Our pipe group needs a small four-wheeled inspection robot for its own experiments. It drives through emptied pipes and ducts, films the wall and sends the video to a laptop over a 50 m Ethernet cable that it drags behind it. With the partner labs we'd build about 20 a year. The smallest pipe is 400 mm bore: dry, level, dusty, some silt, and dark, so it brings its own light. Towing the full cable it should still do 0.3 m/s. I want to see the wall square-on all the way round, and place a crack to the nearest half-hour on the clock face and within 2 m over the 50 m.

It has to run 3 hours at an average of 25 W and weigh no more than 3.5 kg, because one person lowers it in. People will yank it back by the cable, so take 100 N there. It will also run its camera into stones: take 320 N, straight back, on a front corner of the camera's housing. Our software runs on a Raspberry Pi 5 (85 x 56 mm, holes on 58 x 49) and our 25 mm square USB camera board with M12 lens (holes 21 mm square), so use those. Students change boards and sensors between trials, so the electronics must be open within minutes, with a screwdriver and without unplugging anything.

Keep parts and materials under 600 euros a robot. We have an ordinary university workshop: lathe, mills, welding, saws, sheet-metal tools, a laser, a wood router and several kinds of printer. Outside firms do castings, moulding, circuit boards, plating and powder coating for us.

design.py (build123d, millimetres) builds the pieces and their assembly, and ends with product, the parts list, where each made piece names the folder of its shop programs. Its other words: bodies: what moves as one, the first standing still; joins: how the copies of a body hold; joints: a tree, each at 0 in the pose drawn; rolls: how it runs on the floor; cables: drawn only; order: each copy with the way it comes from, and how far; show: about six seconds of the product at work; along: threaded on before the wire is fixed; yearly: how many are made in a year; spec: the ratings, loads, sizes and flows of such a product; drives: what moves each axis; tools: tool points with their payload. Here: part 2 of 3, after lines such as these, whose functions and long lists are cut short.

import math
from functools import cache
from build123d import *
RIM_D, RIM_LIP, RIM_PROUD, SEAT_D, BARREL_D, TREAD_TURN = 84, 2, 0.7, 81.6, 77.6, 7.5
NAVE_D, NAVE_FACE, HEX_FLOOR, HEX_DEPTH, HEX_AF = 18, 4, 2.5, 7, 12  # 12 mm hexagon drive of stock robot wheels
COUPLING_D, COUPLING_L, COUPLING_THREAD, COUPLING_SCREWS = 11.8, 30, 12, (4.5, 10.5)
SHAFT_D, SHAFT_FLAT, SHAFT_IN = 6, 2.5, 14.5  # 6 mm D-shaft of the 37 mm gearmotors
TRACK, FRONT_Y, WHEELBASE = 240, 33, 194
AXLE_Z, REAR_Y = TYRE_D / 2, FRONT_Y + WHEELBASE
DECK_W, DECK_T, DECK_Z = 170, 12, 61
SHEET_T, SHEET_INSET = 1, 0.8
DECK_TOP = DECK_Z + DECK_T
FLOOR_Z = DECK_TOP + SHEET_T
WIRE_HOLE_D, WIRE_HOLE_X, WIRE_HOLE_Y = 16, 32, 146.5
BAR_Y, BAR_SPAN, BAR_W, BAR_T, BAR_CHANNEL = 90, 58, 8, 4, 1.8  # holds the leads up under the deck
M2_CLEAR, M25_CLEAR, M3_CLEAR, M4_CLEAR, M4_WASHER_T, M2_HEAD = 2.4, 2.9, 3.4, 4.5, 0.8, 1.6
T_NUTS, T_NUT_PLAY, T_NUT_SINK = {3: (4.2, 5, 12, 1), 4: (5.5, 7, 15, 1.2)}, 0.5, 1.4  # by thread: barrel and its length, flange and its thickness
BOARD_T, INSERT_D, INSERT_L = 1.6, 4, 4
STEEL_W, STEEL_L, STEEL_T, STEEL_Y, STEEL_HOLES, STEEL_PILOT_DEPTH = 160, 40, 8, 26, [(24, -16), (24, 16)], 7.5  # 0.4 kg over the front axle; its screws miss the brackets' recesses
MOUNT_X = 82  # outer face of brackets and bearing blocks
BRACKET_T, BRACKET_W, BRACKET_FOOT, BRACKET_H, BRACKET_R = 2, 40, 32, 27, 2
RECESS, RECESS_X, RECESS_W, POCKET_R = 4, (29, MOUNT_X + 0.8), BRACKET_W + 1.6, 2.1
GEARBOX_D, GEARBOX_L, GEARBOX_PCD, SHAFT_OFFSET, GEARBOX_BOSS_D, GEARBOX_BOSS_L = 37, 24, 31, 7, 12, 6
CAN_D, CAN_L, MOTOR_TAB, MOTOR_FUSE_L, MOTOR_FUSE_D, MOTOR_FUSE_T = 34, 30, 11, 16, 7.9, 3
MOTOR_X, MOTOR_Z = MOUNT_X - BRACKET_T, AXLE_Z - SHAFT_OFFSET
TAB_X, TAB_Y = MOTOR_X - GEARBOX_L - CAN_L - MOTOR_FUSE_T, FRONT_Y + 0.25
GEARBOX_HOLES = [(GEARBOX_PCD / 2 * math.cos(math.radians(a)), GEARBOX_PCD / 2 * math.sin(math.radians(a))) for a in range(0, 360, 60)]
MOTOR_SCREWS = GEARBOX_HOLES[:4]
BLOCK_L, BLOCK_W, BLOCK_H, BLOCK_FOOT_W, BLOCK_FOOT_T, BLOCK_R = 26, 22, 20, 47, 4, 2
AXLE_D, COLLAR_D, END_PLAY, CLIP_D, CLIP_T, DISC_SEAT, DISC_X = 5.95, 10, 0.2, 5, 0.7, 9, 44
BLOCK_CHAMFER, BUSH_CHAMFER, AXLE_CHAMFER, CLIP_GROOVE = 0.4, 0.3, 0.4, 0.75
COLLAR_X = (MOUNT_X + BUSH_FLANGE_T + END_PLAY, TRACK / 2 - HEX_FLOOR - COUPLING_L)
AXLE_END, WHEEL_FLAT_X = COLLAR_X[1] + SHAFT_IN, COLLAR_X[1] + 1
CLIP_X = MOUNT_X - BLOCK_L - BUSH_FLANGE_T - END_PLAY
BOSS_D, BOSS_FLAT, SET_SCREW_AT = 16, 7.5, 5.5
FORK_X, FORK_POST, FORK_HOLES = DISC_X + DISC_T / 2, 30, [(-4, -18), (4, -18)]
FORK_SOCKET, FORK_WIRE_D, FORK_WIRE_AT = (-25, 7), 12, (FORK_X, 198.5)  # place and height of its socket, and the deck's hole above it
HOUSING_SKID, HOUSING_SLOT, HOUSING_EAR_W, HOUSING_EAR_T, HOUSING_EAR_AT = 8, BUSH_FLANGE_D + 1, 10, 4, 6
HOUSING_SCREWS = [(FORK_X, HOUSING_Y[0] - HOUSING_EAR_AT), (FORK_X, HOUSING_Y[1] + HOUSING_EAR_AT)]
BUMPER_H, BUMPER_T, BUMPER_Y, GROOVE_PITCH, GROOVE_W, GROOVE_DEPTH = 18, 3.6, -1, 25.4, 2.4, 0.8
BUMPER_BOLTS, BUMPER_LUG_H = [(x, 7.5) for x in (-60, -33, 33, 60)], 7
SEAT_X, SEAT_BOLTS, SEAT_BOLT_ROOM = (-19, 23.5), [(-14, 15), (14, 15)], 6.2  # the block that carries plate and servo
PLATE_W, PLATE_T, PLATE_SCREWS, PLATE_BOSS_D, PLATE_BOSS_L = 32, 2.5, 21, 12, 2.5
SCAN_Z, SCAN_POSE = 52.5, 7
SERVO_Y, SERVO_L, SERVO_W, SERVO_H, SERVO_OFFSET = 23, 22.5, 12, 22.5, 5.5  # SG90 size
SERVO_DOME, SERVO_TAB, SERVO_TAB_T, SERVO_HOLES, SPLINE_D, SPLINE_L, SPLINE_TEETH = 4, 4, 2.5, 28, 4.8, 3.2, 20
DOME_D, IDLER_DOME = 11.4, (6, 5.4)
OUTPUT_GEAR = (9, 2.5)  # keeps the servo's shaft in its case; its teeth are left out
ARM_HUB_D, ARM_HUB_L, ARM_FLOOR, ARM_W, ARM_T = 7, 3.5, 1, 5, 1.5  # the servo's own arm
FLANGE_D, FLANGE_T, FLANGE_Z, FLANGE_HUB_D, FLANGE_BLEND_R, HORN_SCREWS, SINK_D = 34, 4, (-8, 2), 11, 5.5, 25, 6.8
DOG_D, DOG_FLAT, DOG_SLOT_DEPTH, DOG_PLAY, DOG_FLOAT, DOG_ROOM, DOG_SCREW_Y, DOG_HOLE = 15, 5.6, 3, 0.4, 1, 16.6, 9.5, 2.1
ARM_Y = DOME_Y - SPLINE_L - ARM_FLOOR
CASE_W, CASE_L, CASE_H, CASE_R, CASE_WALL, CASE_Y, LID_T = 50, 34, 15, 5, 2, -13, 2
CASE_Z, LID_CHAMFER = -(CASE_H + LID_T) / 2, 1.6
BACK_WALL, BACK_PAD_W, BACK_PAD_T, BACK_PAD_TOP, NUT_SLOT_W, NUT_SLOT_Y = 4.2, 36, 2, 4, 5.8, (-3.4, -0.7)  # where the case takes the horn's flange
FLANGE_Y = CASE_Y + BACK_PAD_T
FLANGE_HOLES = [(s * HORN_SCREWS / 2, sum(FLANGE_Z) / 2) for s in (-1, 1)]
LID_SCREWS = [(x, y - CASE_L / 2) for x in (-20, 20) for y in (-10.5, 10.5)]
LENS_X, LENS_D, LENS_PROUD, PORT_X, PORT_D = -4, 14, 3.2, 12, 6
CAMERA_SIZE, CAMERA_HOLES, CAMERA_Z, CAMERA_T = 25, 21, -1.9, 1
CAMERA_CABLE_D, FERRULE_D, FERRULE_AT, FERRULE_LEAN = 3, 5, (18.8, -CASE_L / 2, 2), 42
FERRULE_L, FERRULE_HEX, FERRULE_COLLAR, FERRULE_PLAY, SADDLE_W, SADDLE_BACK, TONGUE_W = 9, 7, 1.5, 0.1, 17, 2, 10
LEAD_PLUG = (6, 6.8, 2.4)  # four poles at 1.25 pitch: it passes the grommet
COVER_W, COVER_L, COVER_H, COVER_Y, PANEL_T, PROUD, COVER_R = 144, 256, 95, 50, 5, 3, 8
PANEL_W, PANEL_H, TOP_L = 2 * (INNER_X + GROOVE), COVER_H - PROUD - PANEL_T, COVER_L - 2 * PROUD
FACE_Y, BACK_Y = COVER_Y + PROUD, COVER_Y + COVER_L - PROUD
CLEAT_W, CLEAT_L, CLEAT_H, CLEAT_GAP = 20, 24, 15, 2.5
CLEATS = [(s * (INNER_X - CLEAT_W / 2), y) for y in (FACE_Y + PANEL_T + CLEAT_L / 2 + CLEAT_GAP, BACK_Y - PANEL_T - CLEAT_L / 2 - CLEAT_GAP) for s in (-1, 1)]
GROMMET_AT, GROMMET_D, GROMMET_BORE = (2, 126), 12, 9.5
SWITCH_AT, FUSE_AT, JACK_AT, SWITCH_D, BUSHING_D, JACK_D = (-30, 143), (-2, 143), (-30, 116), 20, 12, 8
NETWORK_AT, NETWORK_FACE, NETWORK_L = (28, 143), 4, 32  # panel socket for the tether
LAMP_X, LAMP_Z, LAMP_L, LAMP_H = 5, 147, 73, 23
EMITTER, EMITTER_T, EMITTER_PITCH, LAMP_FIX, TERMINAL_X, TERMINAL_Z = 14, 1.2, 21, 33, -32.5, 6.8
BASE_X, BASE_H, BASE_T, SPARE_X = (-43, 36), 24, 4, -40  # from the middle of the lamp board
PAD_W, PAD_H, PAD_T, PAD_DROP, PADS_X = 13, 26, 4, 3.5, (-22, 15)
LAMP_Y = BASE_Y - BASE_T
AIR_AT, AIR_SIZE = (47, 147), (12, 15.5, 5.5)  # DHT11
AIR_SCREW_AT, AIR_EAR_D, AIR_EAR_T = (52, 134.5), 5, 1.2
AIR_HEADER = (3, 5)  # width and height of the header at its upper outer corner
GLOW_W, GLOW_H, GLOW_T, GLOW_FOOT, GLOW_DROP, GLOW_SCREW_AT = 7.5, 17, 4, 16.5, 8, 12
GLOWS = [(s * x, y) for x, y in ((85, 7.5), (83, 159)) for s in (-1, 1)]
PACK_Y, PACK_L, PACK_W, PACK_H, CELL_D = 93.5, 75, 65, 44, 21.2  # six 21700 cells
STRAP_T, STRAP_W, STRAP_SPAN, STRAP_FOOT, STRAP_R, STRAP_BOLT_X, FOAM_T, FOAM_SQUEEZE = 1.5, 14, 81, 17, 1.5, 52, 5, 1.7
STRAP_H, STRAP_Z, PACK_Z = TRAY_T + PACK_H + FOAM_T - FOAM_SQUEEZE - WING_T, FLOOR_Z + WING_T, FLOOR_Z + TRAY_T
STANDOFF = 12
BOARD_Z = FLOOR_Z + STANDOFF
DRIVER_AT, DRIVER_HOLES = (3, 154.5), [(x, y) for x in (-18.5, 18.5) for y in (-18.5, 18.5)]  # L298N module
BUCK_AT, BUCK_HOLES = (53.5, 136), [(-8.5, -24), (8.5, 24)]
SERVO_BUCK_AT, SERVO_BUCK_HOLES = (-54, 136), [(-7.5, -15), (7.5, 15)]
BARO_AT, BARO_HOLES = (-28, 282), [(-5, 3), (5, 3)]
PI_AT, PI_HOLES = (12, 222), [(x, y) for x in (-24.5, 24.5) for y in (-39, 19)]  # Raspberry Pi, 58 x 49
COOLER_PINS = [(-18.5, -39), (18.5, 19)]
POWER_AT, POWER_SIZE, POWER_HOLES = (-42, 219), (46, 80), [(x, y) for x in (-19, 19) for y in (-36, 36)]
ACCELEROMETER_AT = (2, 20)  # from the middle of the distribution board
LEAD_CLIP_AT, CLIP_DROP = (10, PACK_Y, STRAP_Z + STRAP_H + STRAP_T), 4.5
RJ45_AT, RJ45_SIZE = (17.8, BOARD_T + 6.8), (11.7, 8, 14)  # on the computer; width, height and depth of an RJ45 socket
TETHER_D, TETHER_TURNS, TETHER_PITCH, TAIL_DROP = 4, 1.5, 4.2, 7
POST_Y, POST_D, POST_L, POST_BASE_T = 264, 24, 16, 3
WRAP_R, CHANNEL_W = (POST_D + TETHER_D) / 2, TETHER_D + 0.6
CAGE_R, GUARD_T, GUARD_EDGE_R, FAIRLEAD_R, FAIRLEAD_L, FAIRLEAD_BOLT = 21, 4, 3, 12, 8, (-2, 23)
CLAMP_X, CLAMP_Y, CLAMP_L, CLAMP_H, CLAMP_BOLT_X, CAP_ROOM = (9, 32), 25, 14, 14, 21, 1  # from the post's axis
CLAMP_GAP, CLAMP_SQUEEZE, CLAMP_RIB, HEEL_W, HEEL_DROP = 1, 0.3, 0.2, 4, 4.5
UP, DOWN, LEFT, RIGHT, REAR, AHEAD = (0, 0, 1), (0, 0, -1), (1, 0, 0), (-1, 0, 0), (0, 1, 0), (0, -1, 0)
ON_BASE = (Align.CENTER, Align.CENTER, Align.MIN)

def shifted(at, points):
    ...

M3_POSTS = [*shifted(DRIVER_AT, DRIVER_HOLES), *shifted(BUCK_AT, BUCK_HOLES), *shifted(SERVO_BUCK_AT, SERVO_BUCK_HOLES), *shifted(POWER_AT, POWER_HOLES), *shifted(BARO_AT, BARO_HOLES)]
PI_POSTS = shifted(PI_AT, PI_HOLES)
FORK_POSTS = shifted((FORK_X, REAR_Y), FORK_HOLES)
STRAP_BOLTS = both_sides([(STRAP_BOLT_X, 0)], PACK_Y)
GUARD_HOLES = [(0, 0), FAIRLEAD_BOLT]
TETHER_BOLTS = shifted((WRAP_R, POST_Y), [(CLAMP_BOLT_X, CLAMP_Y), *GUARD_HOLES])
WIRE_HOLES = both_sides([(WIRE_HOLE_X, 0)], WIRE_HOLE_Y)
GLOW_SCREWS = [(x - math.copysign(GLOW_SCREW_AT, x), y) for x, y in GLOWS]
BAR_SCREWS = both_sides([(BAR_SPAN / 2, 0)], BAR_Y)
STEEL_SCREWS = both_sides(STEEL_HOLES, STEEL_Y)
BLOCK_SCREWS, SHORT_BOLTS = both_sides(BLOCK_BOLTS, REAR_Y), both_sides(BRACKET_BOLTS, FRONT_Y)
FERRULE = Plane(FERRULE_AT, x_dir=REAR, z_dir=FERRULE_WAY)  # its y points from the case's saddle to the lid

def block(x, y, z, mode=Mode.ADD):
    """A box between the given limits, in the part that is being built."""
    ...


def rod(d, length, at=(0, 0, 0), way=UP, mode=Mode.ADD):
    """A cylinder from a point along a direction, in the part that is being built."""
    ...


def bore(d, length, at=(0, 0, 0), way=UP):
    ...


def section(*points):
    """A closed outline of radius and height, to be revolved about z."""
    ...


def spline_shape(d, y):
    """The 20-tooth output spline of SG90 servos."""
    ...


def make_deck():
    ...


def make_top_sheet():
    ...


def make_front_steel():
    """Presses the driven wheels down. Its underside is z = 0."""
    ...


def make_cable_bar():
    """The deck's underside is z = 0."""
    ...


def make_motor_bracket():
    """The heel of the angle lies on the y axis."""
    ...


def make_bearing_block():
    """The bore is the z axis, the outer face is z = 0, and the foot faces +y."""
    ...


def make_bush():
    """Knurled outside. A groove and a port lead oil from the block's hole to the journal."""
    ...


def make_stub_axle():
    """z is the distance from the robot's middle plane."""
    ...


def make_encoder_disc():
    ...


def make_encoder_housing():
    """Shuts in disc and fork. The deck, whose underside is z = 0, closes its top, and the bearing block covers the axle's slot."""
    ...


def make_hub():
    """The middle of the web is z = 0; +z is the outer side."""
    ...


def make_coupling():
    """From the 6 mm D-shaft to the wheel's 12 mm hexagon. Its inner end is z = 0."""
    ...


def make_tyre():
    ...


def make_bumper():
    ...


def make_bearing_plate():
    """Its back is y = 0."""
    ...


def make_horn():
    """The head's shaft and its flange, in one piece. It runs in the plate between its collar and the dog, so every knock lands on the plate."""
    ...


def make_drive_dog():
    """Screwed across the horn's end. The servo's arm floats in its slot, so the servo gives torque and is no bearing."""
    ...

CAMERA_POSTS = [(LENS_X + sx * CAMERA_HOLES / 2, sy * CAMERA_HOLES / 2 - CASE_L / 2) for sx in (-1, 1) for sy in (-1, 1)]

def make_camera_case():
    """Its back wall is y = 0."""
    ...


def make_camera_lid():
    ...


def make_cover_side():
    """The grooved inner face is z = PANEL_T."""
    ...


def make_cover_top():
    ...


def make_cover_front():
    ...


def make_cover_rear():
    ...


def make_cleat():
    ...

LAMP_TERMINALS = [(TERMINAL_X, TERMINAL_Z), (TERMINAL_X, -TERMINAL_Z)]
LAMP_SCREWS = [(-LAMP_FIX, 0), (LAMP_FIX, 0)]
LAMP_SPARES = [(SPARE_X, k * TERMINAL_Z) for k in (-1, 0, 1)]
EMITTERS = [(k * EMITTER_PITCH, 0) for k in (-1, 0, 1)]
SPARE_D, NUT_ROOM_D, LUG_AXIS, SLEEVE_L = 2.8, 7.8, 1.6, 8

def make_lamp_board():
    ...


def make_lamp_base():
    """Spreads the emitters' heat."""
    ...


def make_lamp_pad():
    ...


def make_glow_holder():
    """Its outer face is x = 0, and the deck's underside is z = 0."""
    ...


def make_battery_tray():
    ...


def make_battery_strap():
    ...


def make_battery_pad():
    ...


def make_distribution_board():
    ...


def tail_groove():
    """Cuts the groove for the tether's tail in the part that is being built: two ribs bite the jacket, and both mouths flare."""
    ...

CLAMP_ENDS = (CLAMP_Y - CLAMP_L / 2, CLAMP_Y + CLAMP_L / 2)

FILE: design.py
def cage_outline():
    """Round the post, with an arm toward the rear for the fairlead."""
    with BuildSketch() as outline:
        Circle(CAGE_R)
        Rectangle(2 * CAGE_R, CAGE_R, align=(Align.CENTER, Align.MIN), mode=Mode.SUBTRACT)
        Rectangle(2 * CAGE_R, CLAMP_ENDS[0] - CAP_ROOM, align=(Align.CENTER, Align.MIN))
        with Locations((-CAGE_R, 0)):
            Rectangle(CAGE_R + CLAMP_X[0] - CAP_ROOM, CLAMP_ENDS[1], align=(Align.MIN, Align.MIN))
    return outline.sketch


def fairlead_mouth():
    """Opens toward +y between two arcs of three cable diameters' radius."""
    centre = CHANNEL_W / 2 + FAIRLEAD_R
    with BuildSketch() as mouth:
        Rectangle(2 * FAIRLEAD_R, FAIRLEAD_L, align=(Align.CENTER, Align.MIN))
        with Locations((-centre, 0), (centre, 0)):
            Circle(FAIRLEAD_R, mode=Mode.SUBTRACT)
    return mouth.sketch


def make_tether_clamp():
    """The tether's turns round the post take its pull, and the clamp holds only the tail. A wall one cable away from the post keeps slack turns from opening,
    and the lead goes out through a flared fairlead. The deck's underside is z = 0."""
    with BuildPart() as clamp:
        extrude(cage_outline(), amount=-POST_L)
        block((0, CLAMP_X[1]), (0, CLAMP_ENDS[1]), (-POST_BASE_T, 0))
        block(CLAMP_X, CLAMP_ENDS, (-HEEL_DROP, 0))
        block((CLAMP_X[0], CLAMP_X[1] - HEEL_W - 0.2), CLAMP_ENDS, (CLAMP_GAP / 2 - TAIL_DROP, 0))
        with BuildSketch(Plane.XY.offset(-POST_BASE_T)):  # the channel: in from the clamp, round the post, and out to the rear
            Circle(POST_D / 2 + CHANNEL_W)
            Circle(POST_D / 2, mode=Mode.SUBTRACT)
            middle, flare = (POST_D + CHANNEL_W) / 2, CLAMP_ENDS[1] - FAIRLEAD_L
            with Locations((middle, 0)):
                Rectangle(CHANNEL_W, CLAMP_ENDS[0] - CAP_ROOM, align=(Align.CENTER, Align.MIN))
            with Locations((-middle, 0)):
                Rectangle(CHANNEL_W, flare, align=(Align.CENTER, Align.MIN))
            add(Pos(-middle, flare) * fairlead_mouth())
        extrude(amount=-POST_L, mode=Mode.SUBTRACT)
        tail_groove()
        with Locations(*GUARD_HOLES, (CLAMP_BOLT_X, CLAMP_Y)):
            Hole(M4_CLEAR / 2)
    return clamp.part


def make_tether_guard():
    """Closes the channel and the fairlead, so that no turn can leave the post. The tether droops over its rounded rear edge."""
    with BuildPart() as guard:
        with BuildSketch(Plane.XY.offset(-POST_L)):
            add(cage_outline())
            with Locations(*GUARD_HOLES):
                Circle(M4_CLEAR / 2, mode=Mode.SUBTRACT)
        extrude(amount=-GUARD_T)
        fillet(guard.edges().group_by(Axis.Y)[-1].sort_by(Axis.Z)[-1], GUARD_EDGE_R)
    return guard.part


def make_tether_clamp_cap():
    """It stands on its heel and on the tether, clear of the upper half, so that its bolt squeezes the jacket."""
    with BuildPart() as cap:
        block(CLAMP_X, CLAMP_ENDS, (-CLAMP_H, -TAIL_DROP - CLAMP_GAP / 2))
        block((CLAMP_X[1] - HEEL_W, CLAMP_X[1]), CLAMP_ENDS, (-CLAMP_H, -HEEL_DROP))
        chamfer(cap.faces().sort_by(Axis.Z)[0].edges(), 0.5)
        tail_groove()
        with Locations((CLAMP_BOLT_X, CLAMP_Y)):
            Hole(M4_CLEAR / 2)
    return cap.part


def make_gearmotor():
    """The gearbox face is z = 0, and the shaft lies toward +y."""
    back = -GEARBOX_L - CAN_L
    with BuildPart() as motor:
        r, can = GEARBOX_D / 2, CAN_D / 2
        revolve(section((0, 0), (r - 0.5, 0), (r, -0.5), (r, -GEARBOX_L), (can, -GEARBOX_L), (can, back + 3), (can - 0.4, back + 3), (can - 0.4, back + 0.8), (can - 1.2, back),
                        (5, back), (4.5, back - 2.5), (0, back - 2.5)), Axis.Z)
        rod(GEARBOX_BOSS_D, GEARBOX_BOSS_L, (0, SHAFT_OFFSET, 0))
        bore(SHAFT_D + 0.06, GEARBOX_BOSS_L + 10, (0, SHAFT_OFFSET, -10))
        with Locations(*GEARBOX_HOLES):
            Hole(1.5, 4.5)
        for s in (-1, 1):
            block((-0.25, 0.25), (s * MOTOR_TAB - 1.4, s * MOTOR_TAB + 1.4), (back - 4, back))
    return motor.part


def make_motor_shaft():
    end = AXLE_END - MOTOR_X
    with BuildPart() as shaft:
        rod(SHAFT_D, end + 9.9, (0, 0, -9.9))
        chamfer(shaft.edges().sort_by(Axis.Z)[-1], 0.4)
        block((SHAFT_FLAT, SHAFT_D), (-SHAFT_D, SHAFT_D), (GEARBOX_BOSS_L + 1, end), Mode.SUBTRACT)
    return shaft.part


def make_motor_fuse():
    """A disc with a lead at each side."""
    with BuildPart() as fuse:
        rod(0.8, MOTOR_FUSE_L)
        rod(3.4, 0.8)
        rod(MOTOR_FUSE_D, MOTOR_FUSE_T, (0, 0, MOTOR_FUSE_L / 2), LEFT)
    return fuse.part


def make_servo():
    """The shaft points to -y from the top of the case at y = 0."""
    with BuildPart() as servo:
        block((SERVO_OFFSET - SERVO_L / 2, SERVO_OFFSET + SERVO_L / 2), (0, SERVO_H), (-SERVO_W / 2, SERVO_W / 2))
        block((SERVO_OFFSET - 16, SERVO_OFFSET + 16), (SERVO_TAB, SERVO_TAB + SERVO_TAB_T), (-SERVO_W / 2, SERVO_W / 2))
        rod(DOME_D, SERVO_DOME, way=AHEAD)
        rod(IDLER_DOME[1], SERVO_DOME, (IDLER_DOME[0], 0, 0), AHEAD)
        bore(SPLINE_D + 0.1, SERVO_DOME + 2, (0, 2, 0), AHEAD)
        bore(OUTPUT_GEAR[0] + 0.4, OUTPUT_GEAR[1] + 0.2, (0, 0.1, 0), AHEAD)
        for s in (-1, 1):
            bore(2.3, SERVO_TAB_T, (SERVO_OFFSET + s * SERVO_HOLES / 2, SERVO_TAB, 0), REAR)
    return servo.part


def make_servo_shaft():
    with BuildPart() as shaft:
        rod(SPLINE_D, SERVO_DOME + 1.9, (0, 1.9, 0), AHEAD)
        rod(*OUTPUT_GEAR, way=AHEAD)
        extrude(spline_shape(SPLINE_D, -SERVO_DOME), amount=SPLINE_L)
        bore(2, 5, (0, -SERVO_DOME - SPLINE_L, 0), REAR)
    return shaft.part


def make_servo_arm():
    """Sold with the servo, so its moulded spline fits. It is cut short to the dog's radius."""
    with BuildPart() as arm:
        with BuildSketch(Plane.XZ.offset(-ARM_Y)):
            Rectangle(DOG_D, ARM_W, align=(Align.MIN, Align.CENTER))
            Circle(DOG_D / 2, mode=Mode.INTERSECT)
        extrude(amount=-ARM_T)
        rod(ARM_HUB_D, ARM_HUB_L, (0, ARM_Y, 0), REAR)
        extrude(spline_shape(SPLINE_D, ARM_Y + ARM_FLOOR), amount=-SPLINE_L, mode=Mode.SUBTRACT)
        bore(M2_CLEAR, ARM_FLOOR, (0, ARM_Y, 0), REAR)
    return arm.part


def make_camera():
    """25 mm USB board with an M12 lens, and its socket underneath."""
    top = -CASE_Z + LENS_PROUD - CAMERA_Z
    with BuildPart() as camera:
        with BuildSketch():
            RectangleRounded(CAMERA_SIZE, CAMERA_SIZE, 1.5)
            with GridLocations(CAMERA_HOLES, CAMERA_HOLES, 2, 2):
                Circle(1.15, mode=Mode.SUBTRACT)
        extrude(amount=CAMERA_T)
        block((-7.3, 7.3), (-7.3, 7.3), (CAMERA_T, 5))
        r = LENS_D / 2
        revolve(section((0, 5), (r, 5), (r, 9), (6, 9), (6, 10.5), (r, 10.5), (r, top - 0.3), (r - 0.3, top), (r - 1, top), (r - 1.8, top - 0.8), (3.8, top - 0.8), (3.6, top - 0.4),
                        (3.1, top - 0.4), (2.3, top - 1.2), (1.2, top - 0.8), (0, top - 0.8)), Axis.Z)
        length, width, height = LEAD_PLUG
        block((CAMERA_SIZE / 2 - length, CAMERA_SIZE / 2), (-width / 2 - 1, width / 2 + 1), (-height - 1, 0))
        block((CAMERA_SIZE / 2 - length + 1, CAMERA_SIZE / 2), (-width / 2, width / 2), (-height - 0.5, -0.5), Mode.SUBTRACT)
        block((-4, 4), (-4, 4), (-1, 0))
    return camera.part


def make_lead_plug():
    length, width, height = LEAD_PLUG
    with BuildPart() as plug:
        block((CAMERA_SIZE / 2 - length + 1, CAMERA_SIZE / 2 + 1), (-width / 2, width / 2 + PLUG_GRIP), (-height - 0.5, -0.5))
    return plug.part


def make_cable_ferrule():
    with BuildPart() as ferrule:
        with BuildSketch():
            RegularPolygon(FERRULE_HEX / 2, 6, major_radius=False, rotation=30)
        extrude(amount=FERRULE_COLLAR)
        rod(FERRULE_D, FERRULE_L)
        bore(CAMERA_CABLE_D - 0.2, FERRULE_L)
    return ferrule.part


def module(size, holes, hole_d=3.2):
    with BuildSketch() as sketch:
        RectangleRounded(*size, 1.5)
        with Locations(*holes):
            Circle(hole_d / 2, mode=Mode.SUBTRACT)
    return sketch.sketch


def terminal_block(x, y, screws):
    block(x, y, (BOARD_T, BOARD_T + 10))
    for at in screws:
        bore(3.4, 2, (*at, BOARD_T + 10), DOWN)


def make_motor_driver():
    with BuildPart() as driver:
        extrude(module((43, 43), DRIVER_HOLES), amount=BOARD_T)
        block((-11.5, 11.5), (9, 12), (BOARD_T, 26))
        for x in range(-11, 12, 11):  # fins of the heat sink
            for fin in {x, x / 2}:
                block((fin - 0.5, fin + 0.5), (12, 21.5), (BOARD_T, 26))
        block((-10, 10), (4.5, 9), (BOARD_T, 17))
        for at in ((-6, -2), (6, -8)):
            rod(8, 10, (*at, BOARD_T))
        for s in (-1, 1):
            terminal_block(sorted((s * 14, s * 21.5)), (-13, -3), [(s * 17.5, -10.5), (s * 17.5, -5.5)])
            for y in (0, 3.5, 7, 10.5):
                block(sorted((s * 15, s * 20)), (y, y + 2.6), (BOARD_T, BOARD_T + 2))
        terminal_block((-14, 0.5), (-20.5, -13.5), [(x, -17) for x in (-11.5, -6.75, -2)])
        block((1, 15), (-19.2, -16.8), (BOARD_T, BOARD_T + 2.5))
        block((1.5, 14.5), (-18.3, -17.7), (BOARD_T, BOARD_T + 8))
    return driver.part


def make_driver_plug():
    with BuildPart() as plug:
        block((0.8, 15.2), (-19.3, -16.7), (BOARD_T + 2.5, BOARD_T + 16))
        block((1.5, 14.5), (-18.3, -17.7 - PLUG_GRIP), (BOARD_T, BOARD_T + 8), Mode.SUBTRACT)
    return plug.part


def make_converter():
    with BuildPart() as buck:
        extrude(module((23, 54), BUCK_HOLES), amount=BOARD_T)
        for s in (-1, 1):
            terminal_block((-5, 5), sorted((s * 19.5, s * 27)), [(-2.5, s * 23), (2.5, s * 23)])
            rod(8, 11, (-s * 5, s * 14, BOARD_T))
        with Locations((4, 0, BOARD_T + 6.5)):
            Torus(4.5, 2.4, rotation=(0, 90, 0))
        block((-10, -1), (-7, 4), (BOARD_T, BOARD_T + 4.5))
        block((1, 10.5), (10, 15), (BOARD_T, BOARD_T + 10))
    return buck.part


def make_servo_converter():
    with BuildPart() as buck:
        extrude(module((21, 43), SERVO_BUCK_HOLES), amount=BOARD_T)
        for s in (-1, 1):
            rod(8, 10, (0, s * 16, BOARD_T))
        block((-9.5, 2.5), (-1, 11), (BOARD_T, BOARD_T + 7))
        block((-4, 6), (-11, -2), (BOARD_T, BOARD_T + 4.5))
        block((4, 8.8), (0, 9.5), (BOARD_T, BOARD_T + 10))
    return buck.part


def make_pressure_sensor():
    with BuildPart() as sensor:
        extrude(module((15.5, 12), BARO_HOLES), amount=BOARD_T)
        block((-1.25, 1.25), (1, 3.5), (BOARD_T, BOARD_T + 1))
        block((-5, 5), (-5.5, -3), (BOARD_T, BOARD_T + 8))
    return sensor.part


def make_accelerometer():
    with BuildPart() as chip:
        Box(3, 5, 1, align=ON_BASE)
    return chip.part


def make_encoder_fork():
    """The fork stands on the origin, and the board's upper face is z = 0."""
    with BuildPart() as fork:
        block((-7, 7), (-28, 4), (-BOARD_T, 0))
        block((-7, 7), (-3, 3), (0, 10))
        block((-2.5, 2.5), (-3, 3), (2.5, 10), Mode.SUBTRACT)
        block((-2, 2), (-12, -7), (0, 1.5))
        block((-5, 5), (FORK_SOCKET[0] - 2.2, FORK_SOCKET[0] + 2.2), (0, FORK_SOCKET[1]))
        with Locations(*FORK_HOLES):
            Hole(1.6)
    return fork.part


PI_END, PI_SIDE, FAN_SOCKET, PLUG_GRIP = 42.5, 28, (-24, 25), 0.03
PORT_Y, USB_X, USB_Z, GPIO_AT, POWER_PORT = PI_END + 3, -1.1, BOARD_T + 12, (-24.5, -10), (PI_SIDE + 1, -31.3, BOARD_T + 1.6)


def make_computer():
    """Raspberry Pi 5, with its network and USB sockets toward +y."""
    with BuildPart() as pi:
        extrude(module((2 * PI_SIDE, 2 * PI_END), PI_HOLES, 2.7), amount=BOARD_T)
        with Locations(*COOLER_PINS):
            Hole(1.5)
        block((RJ45_AT[0] - 8, RJ45_AT[0] + 8), (PORT_Y - 21, PORT_Y), (BOARD_T, BOARD_T + 13.5))
        with Locations((RJ45_AT[0], PORT_Y, RJ45_AT[1])):
            Box(RJ45_SIZE[0], 2 * RJ45_SIZE[2], RJ45_SIZE[1], mode=Mode.SUBTRACT)
        for x in (USB_X, -19):
            block((x - 7, x + 7), (PORT_Y - 17.5, PORT_Y), (BOARD_T, BOARD_T + 16))
            for z in (USB_Z, USB_Z - 8.5):
                block((x - 6, x + 6), (PORT_Y - 9, PORT_Y), (z - 2.25, z + 2.25), Mode.SUBTRACT)
        x, y, z = POWER_PORT
        block((x - 7.5, x), (y - 4.5, y + 4.5), (BOARD_T, z + 1.6))
        block((x - 6, x), (y - 4.1, y + 4.1), (z - 1.2, z + 1.2), Mode.SUBTRACT)
        for y in (-16.7, -3.3):
            block((x - 7.5, x), (y - 3.3, y + 3.3), (BOARD_T, BOARD_T + 3))
        x, y = GPIO_AT
        block((x - 2.5, x + 2.5), (y - 25.4, y + 25.4), (BOARD_T, BOARD_T + 2.5))
        with Locations((x, y, BOARD_T)), GridLocations(2.54, 2.54, 2, 20):
            Box(0.64, 0.64, 8.5, align=ON_BASE)
        x, y = FAN_SOCKET
        block((x - 3, x + 3), (y - 1.5, y + 1.5), (BOARD_T, BOARD_T + 4.3))
        block((-3, 14), (-18, -1), (BOARD_T, BOARD_T + 2.2))
        block((-16, -6), (-17, -2), (BOARD_T, BOARD_T + 1))
        block((-13, -1), (9, 21), (BOARD_T, BOARD_T + 1.2))
        block((-6.5, 6.5), (-PI_END + 1, -PI_END + 13), (-1.6, 0))
        block((-5.5, 5.5), (-PI_END + 1, -PI_END + 12.5), (-1.2, -0.4), Mode.SUBTRACT)
    return pi.part


def make_memory_card():
    with BuildPart() as card:
        block((-5.5, 5.5), (-PI_END - 2.5, -PI_END + 12.5), (-1.2 - PLUG_GRIP, -0.4))
    return card.part


def make_cooler():
    """Heat sink and blower, on two barbed push pins."""
    z = BOARD_T + 2.2
    with BuildPart() as cooler:
        block((-20.5, 19), (-36, 16), (z, z + 1.5))
        for x in range(-20, 19, 3):
            block((x, x + 1), (-35.5, -16), (z, z + 9))
        block((-15, 15), (-15, 15), (z, z + 9))
        bore(21, 6, (0, 0, z + 9), DOWN)
        rod(10, 8, (0, 0, z))
        with Locations((0, 0, z + 3)), PolarLocations(7, 9):
            Box(5.5, 0.6, 4.5, align=ON_BASE)
        for x, y in COOLER_PINS:
            block((x - 2.5, x + 2.5), sorted((y + math.copysign(2.5, y), y - math.copysign(4, y))), (z, z + 1.5))
            rod(4.6, z + 5 - BOARD_T, (x, y, BOARD_T))
            rod(2.9, BOARD_T, (x, y, 0))
            with Locations((x, y, -2)):
                Cone(1, 1.85, 2, align=ON_BASE)
    return cooler.part


def make_gpio_plug():
    x, y = GPIO_AT
    with BuildPart() as plug:
        block((x - 2.7, x + 2.7), (y - 26, y + 26), (BOARD_T + 2.5, BOARD_T + 14))
        with Locations((x, y, BOARD_T)), GridLocations(2.54, 2.54, 2, 20):
            Box(0.64 - PLUG_GRIP, 0.64, 8.5, align=ON_BASE, mode=Mode.SUBTRACT)
    return plug.part


def make_camera_plug():
    with BuildPart() as plug:
        block((USB_X - 6, USB_X + 6), (PORT_Y - 9, PORT_Y + 2), (USB_Z - 2.25, USB_Z + 2.25 + PLUG_GRIP))
        block((USB_X - 7.5, USB_X + 7.5), (PORT_Y + 2, PORT_Y + 14), (USB_Z - 4, USB_Z + 8))
        rod(6, 13, (USB_X, PORT_Y + 8, USB_Z))
    return plug.part


def make_power_plug():
    x, y, z = POWER_PORT
    with BuildPart() as plug:
        block((x - 6, x + 1), (y - 4.1, y + 4.1), (z - 1.2, z + 1.2 + PLUG_GRIP))
        block((x + 1, x + 17), (y - 6, y + 6), (z - 3, z + 3))
        rod(5, 10, (x + 12.5, y, z), AHEAD)
    return plug.part


PATCH_BOOT, TETHER_BOOT = (9.5, 11), 24  # where the leads leave the two network plugs


def rj45_nose(length):
    """The part of an RJ45 plug that enters its socket, whose mouth is z = 0."""
    w, h, depth = RJ45_SIZE
    block((-w / 2, w / 2), (-h / 2, h / 2 + PLUG_GRIP), (-depth, length))


def make_patch_plug():
    """Angled: its lead leaves along +y."""
    with BuildPart() as plug:
        rj45_nose(4)
        block((-6.5, 6.5), (-5, 5), (4, 15))
        rod(6.5, PATCH_BOOT[1], (0, 0, PATCH_BOOT[0]), REAR)
    return plug.part


def make_tether_plug():
    with BuildPart() as plug:
        rj45_nose(7)
        block((-6.5, 6.5), (-4.8, 4.8), (3, 14))
        rod(7, TETHER_BOOT)
    return plug.part


def make_tether_socket():
    """Its flange bears on z = 0."""
    r = SWITCH_D / 2
    with BuildPart() as socket:
        revolve(section((0, NETWORK_FACE), (12, NETWORK_FACE), (13, NETWORK_FACE - 1), (13, 0), (r, 0), (r, -12), (9, -12), (9, -26), (3.5, -26), (3, -NETWORK_L), (0, -NETWORK_L)), Axis.Z)
        with Locations((0, 0, NETWORK_FACE)):
            Box(*RJ45_SIZE, align=(Align.CENTER, Align.CENTER, Align.MAX), mode=Mode.SUBTRACT)
    return socket.part


PACK_SOCKET, POLE_PITCH, PLUG_H = (-PACK_L / 2 + 3.5, 20), 5, 8  # XT30
POLES = shifted(PACK_SOCKET, [(0, POLE_PITCH / 2), (0, -POLE_PITCH / 2)])


def make_battery():
    with BuildPart() as pack:
        with BuildSketch(Plane.YZ):
            with Locations((0, PACK_H / 2)), GridLocations(21.6, 22.4, 3, 2):
                Circle(CELL_D / 2)
        extrude(amount=PACK_L / 2 - 1, both=True)
        with BuildSketch(Plane.YZ.offset(-PACK_L / 2), Plane.YZ.offset(PACK_L / 2 - 7)):  # cell holders, over the nickel strips and the protection board
            RectangleRounded(PACK_W, PACK_H, 6, align=(Align.CENTER, Align.MIN))
        extrude(amount=7)
        x, y = PACK_SOCKET
        block((x - 2, x + 2), (y - 4.5, y + 4.5), (PACK_H - 5, PACK_H), Mode.SUBTRACT)
        for pole in POLES:
            rod(2, 5, (*pole, PACK_H - 5))
    return pack.part


def make_battery_plug():
    x, y = PACK_SOCKET
    with BuildPart() as plug:
        block((x - 2, x + 2 + PLUG_GRIP), (y - 4.5, y + 4.5), (PACK_H - 5, PACK_H))
        block((x - 2.6, x + 2.6), (y - 5.1, y + 5.1), (PACK_H, PACK_H + PLUG_H))
        for pole in POLES:
            bore(2, 5, (*pole, PACK_H - 5))
            bore(2.5, PLUG_H, (*pole, PACK_H))
    return plug.part

def make_main_switch():
    """A round rocker. Its bezel bears on z = 0."""
    with BuildPart() as switch:
        revolve(section((0, 2), (10.5, 2), (11.5, 1), (11.5, 0), (SWITCH_D / 2, 0), (SWITCH_D / 2, -12), (9, -12), (9, -22), (0, -22)), Axis.Z)
        rod(16, 4, (0, 0, -0.5), (0, 0.17, 1))
        for y in (-4, 4):
            block((-2.4, 2.4), (y - 0.4, y + 0.4), (-30, -22))
    return switch.part


def make_fuse_holder():
    """Its collar bears on z = 0."""
    with BuildPart() as holder:
        revolve(section((0, 9), (5, 9), (5.5, 8.5), (5.5, 3), (7.5, 3), (7.5, 0), (BUSHING_D / 2, 0), (BUSHING_D / 2, -10), (5, -10), (5, -24), (0, -24)), Axis.Z)
        block((-4, 4), (-0.5, 0.5), (7.5, 9), Mode.SUBTRACT)
        for y in (-3.5, 3.5):
            block((-2, 2), (y - 0.25, y + 0.25), (-30, -24))
    return holder.part


def make_charge_socket():
    with BuildPart() as jack:
        revolve(section((0, 1), (1.05, 1), (1.05, -8), (2.85, -8), (2.85, 2), (5, 2), (5, 0), (JACK_D / 2, 0), (JACK_D / 2, -8), (3.25, -8), (3.25, -13), (0, -13)), Axis.Z)
        for y in (-2.2, 2.2):
            block((-2, 2), (y - 0.2, y + 0.2), (-18, -13))
    return jack.part


def make_emitter():
    with BuildPart() as cob:
        with BuildSketch():
            RectangleRounded(EMITTER, EMITTER, 3.5)
        extrude(amount=EMITTER_T - 0.3)
        with BuildSketch():
            RectangleRounded(8, 8, 1.5)
        extrude(amount=EMITTER_T)
    return cob.part


def make_air_sensor():
    w, h, t = AIR_SIZE
    with BuildPart() as sensor:
        with BuildSketch():
            RectangleRounded(w, h, 0.8)
        extrude(amount=t)
        with Locations((0, 0, t)), GridLocations(2.7, 3.2, 4, 4):
            Box(1.5, 2, 2, mode=Mode.SUBTRACT)
        block((w / 2, w / 2 + AIR_HEADER[0]), (h / 2 - 1 - AIR_HEADER[1], h / 2 - 1), (1, t))
        x, y = AIR_SCREW_AT[0] - AIR_AT[0], AIR_SCREW_AT[1] - AIR_AT[1]
        with BuildSketch(), Locations((x, y)):  # the ear of its board
            Rectangle(AIR_EAR_D / 2, -y, align=(Align.MAX, Align.MIN))
            Circle(AIR_EAR_D / 2)
            Circle(1.1, mode=Mode.SUBTRACT)
        extrude(amount=AIR_EAR_T)
    return sensor.part


def make_glow_led():
    with BuildPart() as led:
        rod(5.8, 1)
        rod(5, 8.6)
        fillet(led.edges().sort_by(Axis.Z)[-1], 2.3)
        block((-1.5, 1.5), (-0.25, 0.25), (-4, 0))
    return led.part


def make_ring_lug():
    with BuildPart() as lug:
        rod(5.8, 0.5)
        block((-5, 0), (-1.2, 1.2), (0, 0.5))
        rod(2.4, 3, (-4, 0, LUG_AXIS), RIGHT)
        bore(3.2, 0.5)
    return lug.part


def make_eyelet():
    """Its flange bears on z = 0."""
    r = SPARE_D / 2 + 0.02
    with BuildPart() as eyelet:
        revolve(section((r - 0.4, 0.3), (r + 0.4, 0.3), (r + 0.4, 0), (r, 0), (r, -BASE_T), (r - 0.4, -BASE_T)), Axis.Z)
    return eyelet.part


def make_sleeve():
    """Shrunk on the barrel of a ring lug, and on its wire."""
    with BuildPart() as sleeve:
        revolve(section((1.18, 0), (1.5, 0), (1.5, 2.2), (1.15, 3.2), (1.15, SLEEVE_L), (0.8, SLEEVE_L), (0.8, 3), (1.18, 2)), Axis.Z)
    return sleeve.part


def make_grommet():
    bore_r, r = GROMMET_BORE / 2, GROMMET_D / 2
    with BuildPart() as grommet:
        revolve(section((bore_r, -1), (bore_r + 0.5, -1.5), (r + 1.3, -1.5), (r + 2, 0), (r, 0), (r, PANEL_T), (r + 2, PANEL_T), (r + 1.3, PANEL_T + 1.5), (bore_r + 0.5, PANEL_T + 1.5), (bore_r, PANEL_T + 1)), Axis.Z)
    return grommet.part


def make_deck_grommet():
    """Its flange lies on z = 0."""
    r, length = WIRE_HOLE_D / 2, DECK_T + SHEET_T
    with BuildPart() as grommet:
        revolve(section((r - 1, 0.5), (r - 0.5, 1), (r + 1.5, 1), (r + 1.5, 0), (r + 0.02, 0), (r + 0.02, -length), (r - 0.5, -length), (r - 1, 0.5 - length)), Axis.Z)
    return grommet.part


def make_cable_clip():
    """Its adhesive pad is z = 0, and the cable runs along y."""
    with BuildPart() as clip:
        block((-7, 7), (-7, 7), (-1.5, 0))
        rod(7, 8, (0, -4, -CLIP_DROP), REAR)
        bore(CAMERA_CABLE_D - 0.2, 8, (0, -4, -CLIP_DROP), REAR)
        block((-1.2, 1.2), (-4, 4), (-2 * CLIP_DROP, -CLIP_DROP), Mode.SUBTRACT)
    return clip.part


def make_cable_tie():
    with BuildPart() as tie:
        rod(6.6, 2.5, (0, 0, -1.25))
        block((2, 6.5), (-2, 2), (-1.75, 1.75))
        block((5, 6), (-1.25, 1.25), (-5, 0))
        bore(5, 4, (0, 0, -2))
    return tie.part


# ======== Standard parts

def tube(outer, inner, length, sides=0):
    """From z = 0 up; with sides, outer is the size across flats."""
    with BuildPart() as part:
        with BuildSketch():
            RegularPolygon(outer / 2, sides, major_radius=False) if sides else Circle(outer / 2)
            Circle(inner / 2, mode=Mode.SUBTRACT)
        extrude(amount=length)
    return part.part


def cross_recess(d, top):
    for x, y in ((0.5 * d, 0.1 * d), (0.1 * d, 0.5 * d)):
        block((-x, x), (-y, y), (top - 0.4 * d, top), Mode.SUBTRACT)


def pan_screw(d, length, tapping=False):
    head, high = {2: (4, 1.6), 2.2: (4.2, 1.83), 2.5: (5, 2.1), 2.9: (5.5, 2.4), 3: (5.6, 2.4), 4: (8, 3.1)}[d]
    point, tip = (0.8 * d, 0.1 * d) if tapping else (0.12 * d, 0.38 * d)
    with BuildPart() as screw:
        with BuildSketch(Plane.XZ):
            with BuildLine():
                Polyline((0.3 * head, high), (0, high), (0, -length), (tip, -length), (d / 2, point - length), (d / 2, 0), (head / 2, 0), (head / 2, 0.45 * high))
                RadiusArc((head / 2, 0.45 * high), (0.3 * head, high), -0.4 * head)
            make_face()
        revolve(axis=Axis.Z)
        cross_recess(d, high)
    return screw.part


def wood_screw(d, length):
    with BuildPart() as screw:
        revolve(section((0, 0), (d, 0), (d / 2, -d / 2), (d / 2, 1.2 * d - length), (0.1, -length), (0, -length)), Axis.Z)
        cross_recess(d, 0)
    return screw.part


def countersunk_screw(d, length):
    head = 1.12 * d
    with BuildPart() as screw:
        revolve(section((0, 0), (head, 0), (d / 2, d / 2 - head), (d / 2, 0.1 * d - length), (0.4 * d, -length), (0, -length)), Axis.Z)
        with BuildSketch():
            RegularPolygon(d / 3, 6, major_radius=False)
        extrude(amount=-0.4 * d, mode=Mode.SUBTRACT)
    return screw.part


def set_screw(d, length):
    with BuildPart() as screw:
        revolve(section((0, 0), (d / 2, 0), (d / 2, 0.12 * d - length), (0.385 * d, -length), (0, -length)), Axis.Z)
        with BuildSketch():
            RegularPolygon(d / 4, 6, major_radius=False)
        extrude(amount=-0.4 * length, mode=Mode.SUBTRACT)
    return screw.part


def make_lock_nut():
    with BuildPart() as nut:
        add(tube(5.5, 3, 2.4, 6))
        rod(5.1, 4)
        bore(3, 4)
    return nut.part


def make_insert():
    with BuildPart() as insert:
        rod(INSERT_D, INSERT_L, way=DOWN)
        bore(3, INSERT_L, way=DOWN)
    return insert.part


def t_nut(d):
    barrel, length, flange, t = T_NUTS[d]
    with BuildPart() as nut:
        revolve(section((d / 2, t), (flange / 2, t), (flange / 2, 0), (barrel / 2, 0), (barrel / 2, -length), (d / 2, -length)), Axis.Z)
    return nut.part


def e_clip(groove, outside, t):
    with BuildPart() as clip:
        add(tube(outside, groove, t))
        block((0, outside), (-0.41 * groove, 0.41 * groove), (0, t), Mode.SUBTRACT)
    return clip.part


# ======== Places

def facing(at, way, x=None):
    """Puts a piece's origin on a point, with its z along way and its x along x."""
    return Plane(at, x_dir=x, z_dir=way).location


def on_axle(x, y, side, angle):
    """On a wheel axis, z toward the given side, x turned from the rear upward by angle."""
    return facing((x, y, AXLE_Z), (side, 0, 0), (0, math.cos(math.radians(angle)), math.sin(math.radians(angle))))


# Side, axle, angle of the shaft's flat, the way round that the tyre is fitted
WHEELS = {"front right": (-1, FRONT_Y, 283, -1), "front left": (1, FRONT_Y, 307.5, 1), "rear right": (-1, REAR_Y, 272.5, 1), "rear left": (1, REAR_Y, 270, 1)}
HUBS = [on_axle(s * TRACK / 2, y, s, angle) for s, y, angle, _ in WHEELS.values()]
AXLES = [on_axle(0, y, s, angle) for s, y, angle, _ in WHEELS.values()]
MOTORS = [facing((s * MOTOR_X, FRONT_Y, MOTOR_Z), (s, 0, 0), (0, s, 0)) for s in (-1, 1)]
GLOW_PLACES = [Location((x, y, DECK_Z), (0, 0, 0 if x > 0 else 180)) for x, y in GLOWS]
SCAN = Location((0, 0, SCAN_Z))
HEAD = Location((0, 0, SCAN_Z), (0, -SCAN_POSE, 0))
CASE = HEAD * Pos(0, CASE_Y, 0)
LAMP = facing((LAMP_X, LAMP_Y, LAMP_Z), AHEAD, LEFT)
PI = Location((*PI_AT, BOARD_Z))
PACK = Location((0, PACK_Y, PACK_Z))
CLAMP = Location((WRAP_R, POST_Y, DECK_Z))
CAMERA = CASE * Pos(LENS_X, -CASE_L / 2, CAMERA_Z)
PATCH = PI * facing((RJ45_AT[0], PORT_Y, RJ45_AT[1]), REAR, RIGHT)
NETWORK = facing((NETWORK_AT[0], BACK_Y, NETWORK_AT[1]), REAR, RIGHT)
DISC = AXLES[3] * Pos(0, 0, DISC_X)
SET_SCREW = DISC * facing((BOSS_FLAT, 0, SET_SCREW_AT), LEFT)
COUPLINGS = [place * Pos(0, 0, COLLAR_X[1]) for place in AXLES]
RING_LUGS = [LAMP * Location((x, y, BOARD_T), (0, 0, turn)) for (x, y), turn in zip(LAMP_TERMINALS, (10, 40))]
TIE_AT, TIE_WAY = (48.4, 48, 125.1), (0.25, 0.2, 0.95)

if __name__ == "__main__":
    bracket, bearing_block, bush, axle, hub, side, cleat = make_motor_bracket(), make_bearing_block(), make_bush(), make_stub_axle(), make_hub(), make_cover_side(), make_cleat()
    gearmotor, motor_shaft, motor_fuse, coupling, clip, m3_t_nut, m4_t_nut = make_gearmotor(), make_motor_shaft(), make_motor_fuse(), make_coupling(), e_clip(CLIP_D, 11, CLIP_T), t_nut(3), t_nut(4)
    holder, led, emitter, lamp_pad, ring_lug, eyelet = make_glow_holder(), make_glow_led(), make_emitter(), make_lamp_pad(), make_ring_lug(), make_eyelet()
    lid_screw, case_screw, coupling_screw, m20_nut = wood_screw(2, 10), countersunk_screw(3, 10), set_screw(4, 4), tube(24, SWITCH_D, 3, 6)
    m2x5, m2x8, m25x6, m25x18, m4x16, m4x25, m4x30 = (pan_screw(*size) for size in ((2, 5), (2, 8), (2.5, 6), (2.5, 18), (4, 16), (4, 25), (4, 30)))
    m3x5, m3x6, m3x8, m3x12, m3x18, m3x20, m3x25 = (pan_screw(3, length) for length in (5, 6, 8, 12, 18, 20, 25))
    st22x6, st22x9, st29x9, st29x13, st29x16 = (pan_screw(*size, True) for size in ((2.2, 6.5), (2.2, 9.5), (2.9, 9.5), (2.9, 13), (2.9, 16)))
    m3_nut, plain_nut, m2_nut, m4_washer, deck_grommet = make_lock_nut(), tube(5.5, 3, 2.4, 6), tube(4, 2, 1.6, 6), tube(9, 4.3, M4_WASHER_T), make_deck_grommet()
    standoff, pi_standoff, fork_standoff = tube(5.5, 3, STANDOFF, 6), tube(5, 2.5, STANDOFF, 6), tube(5.5, 3, FORK_POST, 6)
    assembly = Compound(children=[
        Location((0, 0, DECK_Z)) * make_deck(),  # Deck-1
        Location((0, 0, DECK_TOP)) * make_top_sheet(),  # Top sheet-1
        Location((0, STEEL_Y, FLOOR_Z)) * make_front_steel(),  # Front steel-1
        *[Location((x, y, FLOOR_Z + STEEL_T)) * st29x16 for x, y in STEEL_SCREWS],  # Steel screw
        *[Location((s * MOUNT_X, FRONT_Y, DECK_Z + RECESS), (0, 0, 90 - 90 * s)) * bracket for s in (-1, 1)],  # Motor bracket
        *[Location((x, y, DECK_TOP - T_NUT_SINK)) * m3_t_nut for x, y in SHORT_BOLTS],  # Bracket T-nut
        *[facing((x, y, DECK_Z + RECESS - BRACKET_T), DOWN) * m3x8 for x, y in SHORT_BOLTS],  # Short bolt
        *[Location((x, y, FLOOR_Z)) * m3x20 for x, y in FORK_POSTS],  # Long bolt
        *[Location((x, y, STRAP_Z + STRAP_T)) * m3_nut for x, y in STRAP_BOLTS],  # Lock nut
        *[place * gearmotor for place in MOTORS],  # Gearmotor
        *[place * Pos(0, 0, MOTOR_X) * motor_shaft for place in AXLES[:2]],  # Motor shaft
        *[place * Pos(x, y, BRACKET_T) * m3x5 for place in MOTORS for x, y in MOTOR_SCREWS],  # Motor screw
        *[facing((s * TAB_X, TAB_Y, MOTOR_Z + MOTOR_TAB), REAR, (s, 0, 0)) * motor_fuse for s in (-1, 1)],  # Motor fuse
        *[facing((s * MOUNT_X, REAR_Y, AXLE_Z), (s, 0, 0), (0, s, 0)) * bearing_block for s in (-1, 1)],  # Bearing block
        *[facing((x, y, DECK_Z - BLOCK_FOOT_T), DOWN) * st29x13 for x, y in BLOCK_SCREWS],  # Block screw
        *[facing((s * x, REAR_Y, AXLE_Z), (s * way, 0, 0)) * bush for s in (-1, 1) for x, way in ((MOUNT_X, 1), (MOUNT_X - BLOCK_L, -1))],  # Bush
        *[place * axle for place in AXLES[2:]],  # Stub axle
        *[place * Pos(0, 0, CLIP_X - (CLIP_T + CLIP_GROOVE) / 2) * clip for place in AXLES[2:]],  # E-clip
        DISC * make_encoder_disc(),  # Encoder disc-1
        *[Location((x, y, DECK_Z - FORK_POST), (0, 0, 30)) * fork_standoff for x, y in FORK_POSTS],  # Fork standoff
        Location((FORK_X, REAR_Y, DECK_Z - FORK_POST)) * make_encoder_fork(),  # Encoder fork-1
        Location((0, 0, DECK_Z)) * make_encoder_housing(),  # Encoder housing-1
        *[facing((x, y, DECK_Z - HOUSING_EAR_T), DOWN) * st29x13 for x, y in HOUSING_SCREWS],  # Housing screw
        *[place * hub for place in HUBS],  # Hub
        *[on_axle(s * TRACK / 2, y, way, angle - way * TREAD_TURN) * make_tyre() for s, y, angle, way in WHEELS.values()],  # Tyre
        *[place * coupling for place in COUPLINGS],  # Coupling
        *[place * facing((SHAFT_FLAT + 4, 0, z), LEFT) * coupling_screw for place in COUPLINGS for z in COUPLING_SCREWS],  # Coupling screw
        *[place * Pos(0, 0, NAVE_FACE) * m4_washer for place in HUBS],  # Wheel washer
        *[place * Pos(0, 0, NAVE_FACE + M4_WASHER_T) * m4x16 for place in HUBS],  # Wheel screw
        SET_SCREW * make_insert(),  # Insert-1
        SET_SCREW * set_screw(3, 5),  # Set screw-1
        SCAN * make_bumper(),  # Bumper-1
        *[facing((x, y, DECK_Z - BUMPER_LUG_H), DOWN) * st29x16 for x, y in BUMPER_BOLTS + SEAT_BOLTS],  # Bumper screw
        SCAN * Pos(0, BUMPER_Y, 0) * make_bearing_plate(),  # Bearing plate-1
        *[facing((s * PLATE_SCREWS / 2, BUMPER_Y - PLATE_T, SCAN_Z), AHEAD) * st29x9 for s in (-1, 1)],  # Plate screw
        SCAN * Pos(0, SERVO_Y, 0) * make_servo(),  # Servo-1
        HEAD * Pos(0, SERVO_Y, 0) * make_servo_shaft(),  # Servo shaft-1
        *[facing((SERVO_OFFSET + s * SERVO_HOLES / 2, SERVO_Y + SERVO_TAB + SERVO_TAB_T, SCAN_Z), REAR) * st22x9 for s in (-1, 1)],  # Servo screw
        HEAD * make_servo_arm(),  # Servo arm-1
        HEAD * facing((0, ARM_Y, 0), AHEAD) * m2x5,  # Arm screw-1
        HEAD * make_drive_dog(),  # Drive dog-1
        HEAD * facing((0, DOG_SCREW_Y, -DOG_FLAT), DOWN) * pan_screw(2, 12),  # Dog screw-1
        HEAD * make_horn(),  # Horn-1
        CASE * make_camera_case(),  # Camera case-1
        *[HEAD * facing((x, FLANGE_Y + FLANGE_T - 0.04, z), REAR) * case_screw for x, z in FLANGE_HOLES],  # Case screw
        *[CASE * facing((x, NUT_SLOT_Y[1], z), AHEAD, UP) * plain_nut for x, z in FLANGE_HOLES],  # Case nut
        CAMERA * make_camera(),  # Camera-1
        CAMERA * make_lead_plug(),  # Lead plug-1
        *[CASE * Pos(x, y, CAMERA_Z + CAMERA_T) * st22x6 for x, y in CAMERA_POSTS],  # Camera screw
        CASE * make_camera_lid(),  # Camera lid-1
        *[CASE * Pos(x, y, -CASE_Z - 0.1) * lid_screw for x, y in LID_SCREWS],  # Lid screw
        CASE * FERRULE.location * make_cable_ferrule(),  # Cable ferrule-1
        *[place * holder for place in GLOW_PLACES],  # Glow holder
        *[place * facing((-GLOW_T - 1, 0, -GLOW_DROP), LEFT, REAR) * led for place in GLOW_PLACES],  # Glow LED
        *[facing((x, y, DECK_Z - GLOW_T), DOWN) * st29x13 for x, y in GLOW_SCREWS],  # Glow screw
        Location((0, BAR_Y, DECK_Z)) * make_cable_bar(),  # Cable bar-1
        *[facing((x, y, DECK_Z - BAR_T), DOWN) * st29x13 for x, y in BAR_SCREWS],  # Bar screw
        *[Location((x, y, FLOOR_Z)) * deck_grommet for x, y in WIRE_HOLES],  # Deck grommet
        *[Location((x, y, FLOOR_Z)) * standoff for x, y in M3_POSTS],  # Standoff
        *[facing((x, y, DECK_Z), DOWN) * m3x18 for x, y in M3_POSTS],  # Deck screw
        *[Location((x, y, BOARD_Z + BOARD_T)) * m3x6 for x, y in M3_POSTS],  # Board screw
        *[facing((x, y, DECK_Z - FORK_POST - BOARD_T), DOWN) * m3x6 for x, y in FORK_POSTS],  # Board screw
        *[Location((x, y, FLOOR_Z)) * pi_standoff for x, y in PI_POSTS],  # Computer standoff
        *[facing((x, y, DECK_Z), DOWN) * m25x18 for x, y in PI_POSTS],  # Computer deck screw
        *[Location((x, y, BOARD_Z + BOARD_T)) * m25x6 for x, y in PI_POSTS],  # Computer screw
        PI * make_computer(),  # Computer-1
        PI * make_cooler(),  # Cooler-1
        PI * make_memory_card(),  # Memory card-1
        PI * make_gpio_plug(),  # GPIO plug-1
        PI * make_camera_plug(),  # Camera plug-1
        PI * make_power_plug(),  # Power plug-1
        PATCH * make_patch_plug(),  # Patch plug-1
        NETWORK * make_tether_socket(),  # Tether socket-1
        NETWORK * Pos(0, 0, NETWORK_FACE) * make_tether_plug(),  # Tether plug-1
        Location((*DRIVER_AT, BOARD_Z)) * make_motor_driver(),  # Motor driver-1
        Location((*DRIVER_AT, BOARD_Z)) * make_driver_plug(),  # Driver plug-1
        Location((*BUCK_AT, BOARD_Z)) * make_converter(),  # Converter-1
        Location((*SERVO_BUCK_AT, BOARD_Z)) * make_servo_converter(),  # Servo converter-1
        Location((*POWER_AT, BOARD_Z)) * make_distribution_board(),  # Distribution board-1
        Location((*POWER_AT, BOARD_Z + BOARD_T)) * Pos(*ACCELEROMETER_AT, 0) * make_accelerometer(),  # Accelerometer-1
        Location((*BARO_AT, BOARD_Z)) * make_pressure_sensor(),  # Pressure sensor-1
        Location((0, PACK_Y, FLOOR_Z)) * make_battery_tray(),  # Battery tray-1
        *[facing((x, y, DECK_Z), DOWN) * m3x25 for x, y in STRAP_BOLTS],  # Strap bolt
        PACK * make_battery(),  # Battery-1
        PACK * make_battery_plug(),  # Battery plug-1
        Location((0, PACK_Y, STRAP_Z)) * make_battery_strap(),  # Battery strap-1
        Location((0, PACK_Y, STRAP_Z + STRAP_H - FOAM_T)) * make_battery_pad(),  # Battery pad-1
        CLAMP * make_tether_clamp(),  # Tether clamp-1
        CLAMP * make_tether_clamp_cap(),  # Tether clamp cap-1
        CLAMP * make_tether_guard(),  # Tether guard-1
        facing((*TETHER_BOLTS[0], DECK_Z - CLAMP_H), DOWN) * m4_washer,  # Clamp washer-1
        facing((*TETHER_BOLTS[0], DECK_Z - CLAMP_H - M4_WASHER_T), DOWN) * m4x25,  # Clamp bolt-1
        *[facing((x, y, DECK_Z - POST_L - GUARD_T), DOWN) * m4_washer for x, y in TETHER_BOLTS[1:]],  # Guard washer
        *[facing((x, y, DECK_Z - POST_L - GUARD_T - M4_WASHER_T), DOWN) * m4x30 for x, y in TETHER_BOLTS[1:]],  # Guard bolt
        *[facing((s * COVER_W / 2, COVER_Y + COVER_L / 2, FLOOR_Z), (-s, 0, 0), (0, -s, 0)) * side for s in (-1, 1)],  # Cover side
        Location((0, COVER_Y + COVER_L / 2, FLOOR_Z + PANEL_H)) * make_cover_top(),  # Cover top-1
        facing((0, FACE_Y + PANEL_T, FLOOR_Z), AHEAD, LEFT) * make_cover_front(),  # Cover front-1
        facing((0, BACK_Y, FLOOR_Z), AHEAD, LEFT) * make_cover_rear(),  # Cover rear-1
        *[Location((x, y, FLOOR_Z)) * cleat for x, y in CLEATS],  # Cleat
        *[Location((x, y, FLOOR_Z + CLEAT_H)) * m4_t_nut for x, y in CLEATS],  # T-nut
        *[Location((x, y, DECK_TOP - T_NUT_SINK)) * m4_t_nut for x, y in TETHER_BOLTS],  # T-nut
        *[facing((x, y, DECK_Z), DOWN) * m4_washer for x, y in CLEATS],  # Cover washer
        *[facing((x, y, DECK_Z - M4_WASHER_T), DOWN) * m4x30 for x, y in CLEATS],  # Cover bolt
        facing((GROMMET_AT[0], FACE_Y, GROMMET_AT[1]), REAR) * make_grommet(),  # Grommet-1
        facing((SWITCH_AT[0], BACK_Y, SWITCH_AT[1]), REAR, RIGHT) * make_main_switch(),  # Main switch-1
        *[facing((x, BACK_Y - PANEL_T, z), AHEAD, UP) * m20_nut for x, z in (SWITCH_AT, NETWORK_AT)],  # Switch nut
        facing((FUSE_AT[0], BACK_Y, FUSE_AT[1]), REAR, RIGHT) * make_fuse_holder(),  # Fuse holder-1
        facing((FUSE_AT[0], BACK_Y - PANEL_T, FUSE_AT[1]), AHEAD, UP) * tube(15, BUSHING_D, 2.5, 6),  # Panel nut-1
        facing((JACK_AT[0], BACK_Y, JACK_AT[1]), REAR, RIGHT) * make_charge_socket(),  # Charge socket-1
        facing((JACK_AT[0], BACK_Y - PANEL_T, JACK_AT[1]), AHEAD) * tube(10, JACK_D, 2.5, 6),  # Socket nut-1
        LAMP * make_lamp_board(),  # Lamp board-1
        *[LAMP * Pos(x, y, BOARD_T) * emitter for x, y in EMITTERS],  # Emitter
        *[place * ring_lug for place in RING_LUGS],  # Ring lug
        RING_LUGS[1] * facing((-5.2, 0, LUG_AXIS), RIGHT) * make_sleeve(),  # Sleeve-1
        *[LAMP * Pos(x, y, BOARD_T + 0.5) * m3x5 for x, y in LAMP_TERMINALS],  # Terminal screw
        *[LAMP * facing((x, y, 0), DOWN) * plain_nut for x, y in LAMP_TERMINALS],  # Terminal nut
        *[LAMP * Pos(x, y, BOARD_T) * m2x5 for x, y in LAMP_SCREWS],  # Lamp screw
        LAMP * Pos(0, 0, -BASE_T) * make_lamp_base(),  # Lamp base-1
        *[LAMP * Pos(x, y, 0) * eyelet for x, y in LAMP_SPARES],  # Eyelet
        *[LAMP * Pos(x, 0, -BASE_T - PAD_T) * lamp_pad for x in PADS_X],  # Lamp pad
        *[facing((LAMP_X + x, FACE_Y + PANEL_T, LAMP_Z), REAR) * m3x12 for x in PADS_X],  # Pad screw
        facing((AIR_AT[0], FACE_Y, AIR_AT[1]), AHEAD, LEFT) * make_air_sensor(),  # Air sensor-1
        facing((AIR_SCREW_AT[0], FACE_Y - AIR_EAR_T, AIR_SCREW_AT[1]), AHEAD) * m2x8,  # Sensor screw-1
        facing((AIR_SCREW_AT[0], FACE_Y + PANEL_T, AIR_SCREW_AT[1]), REAR) * m2_nut,  # Sensor nut-1
        facing(TIE_AT, TIE_WAY, Vector(REAR).cross(Vector(TIE_WAY))) * make_cable_tie(),  # Cable tie-1
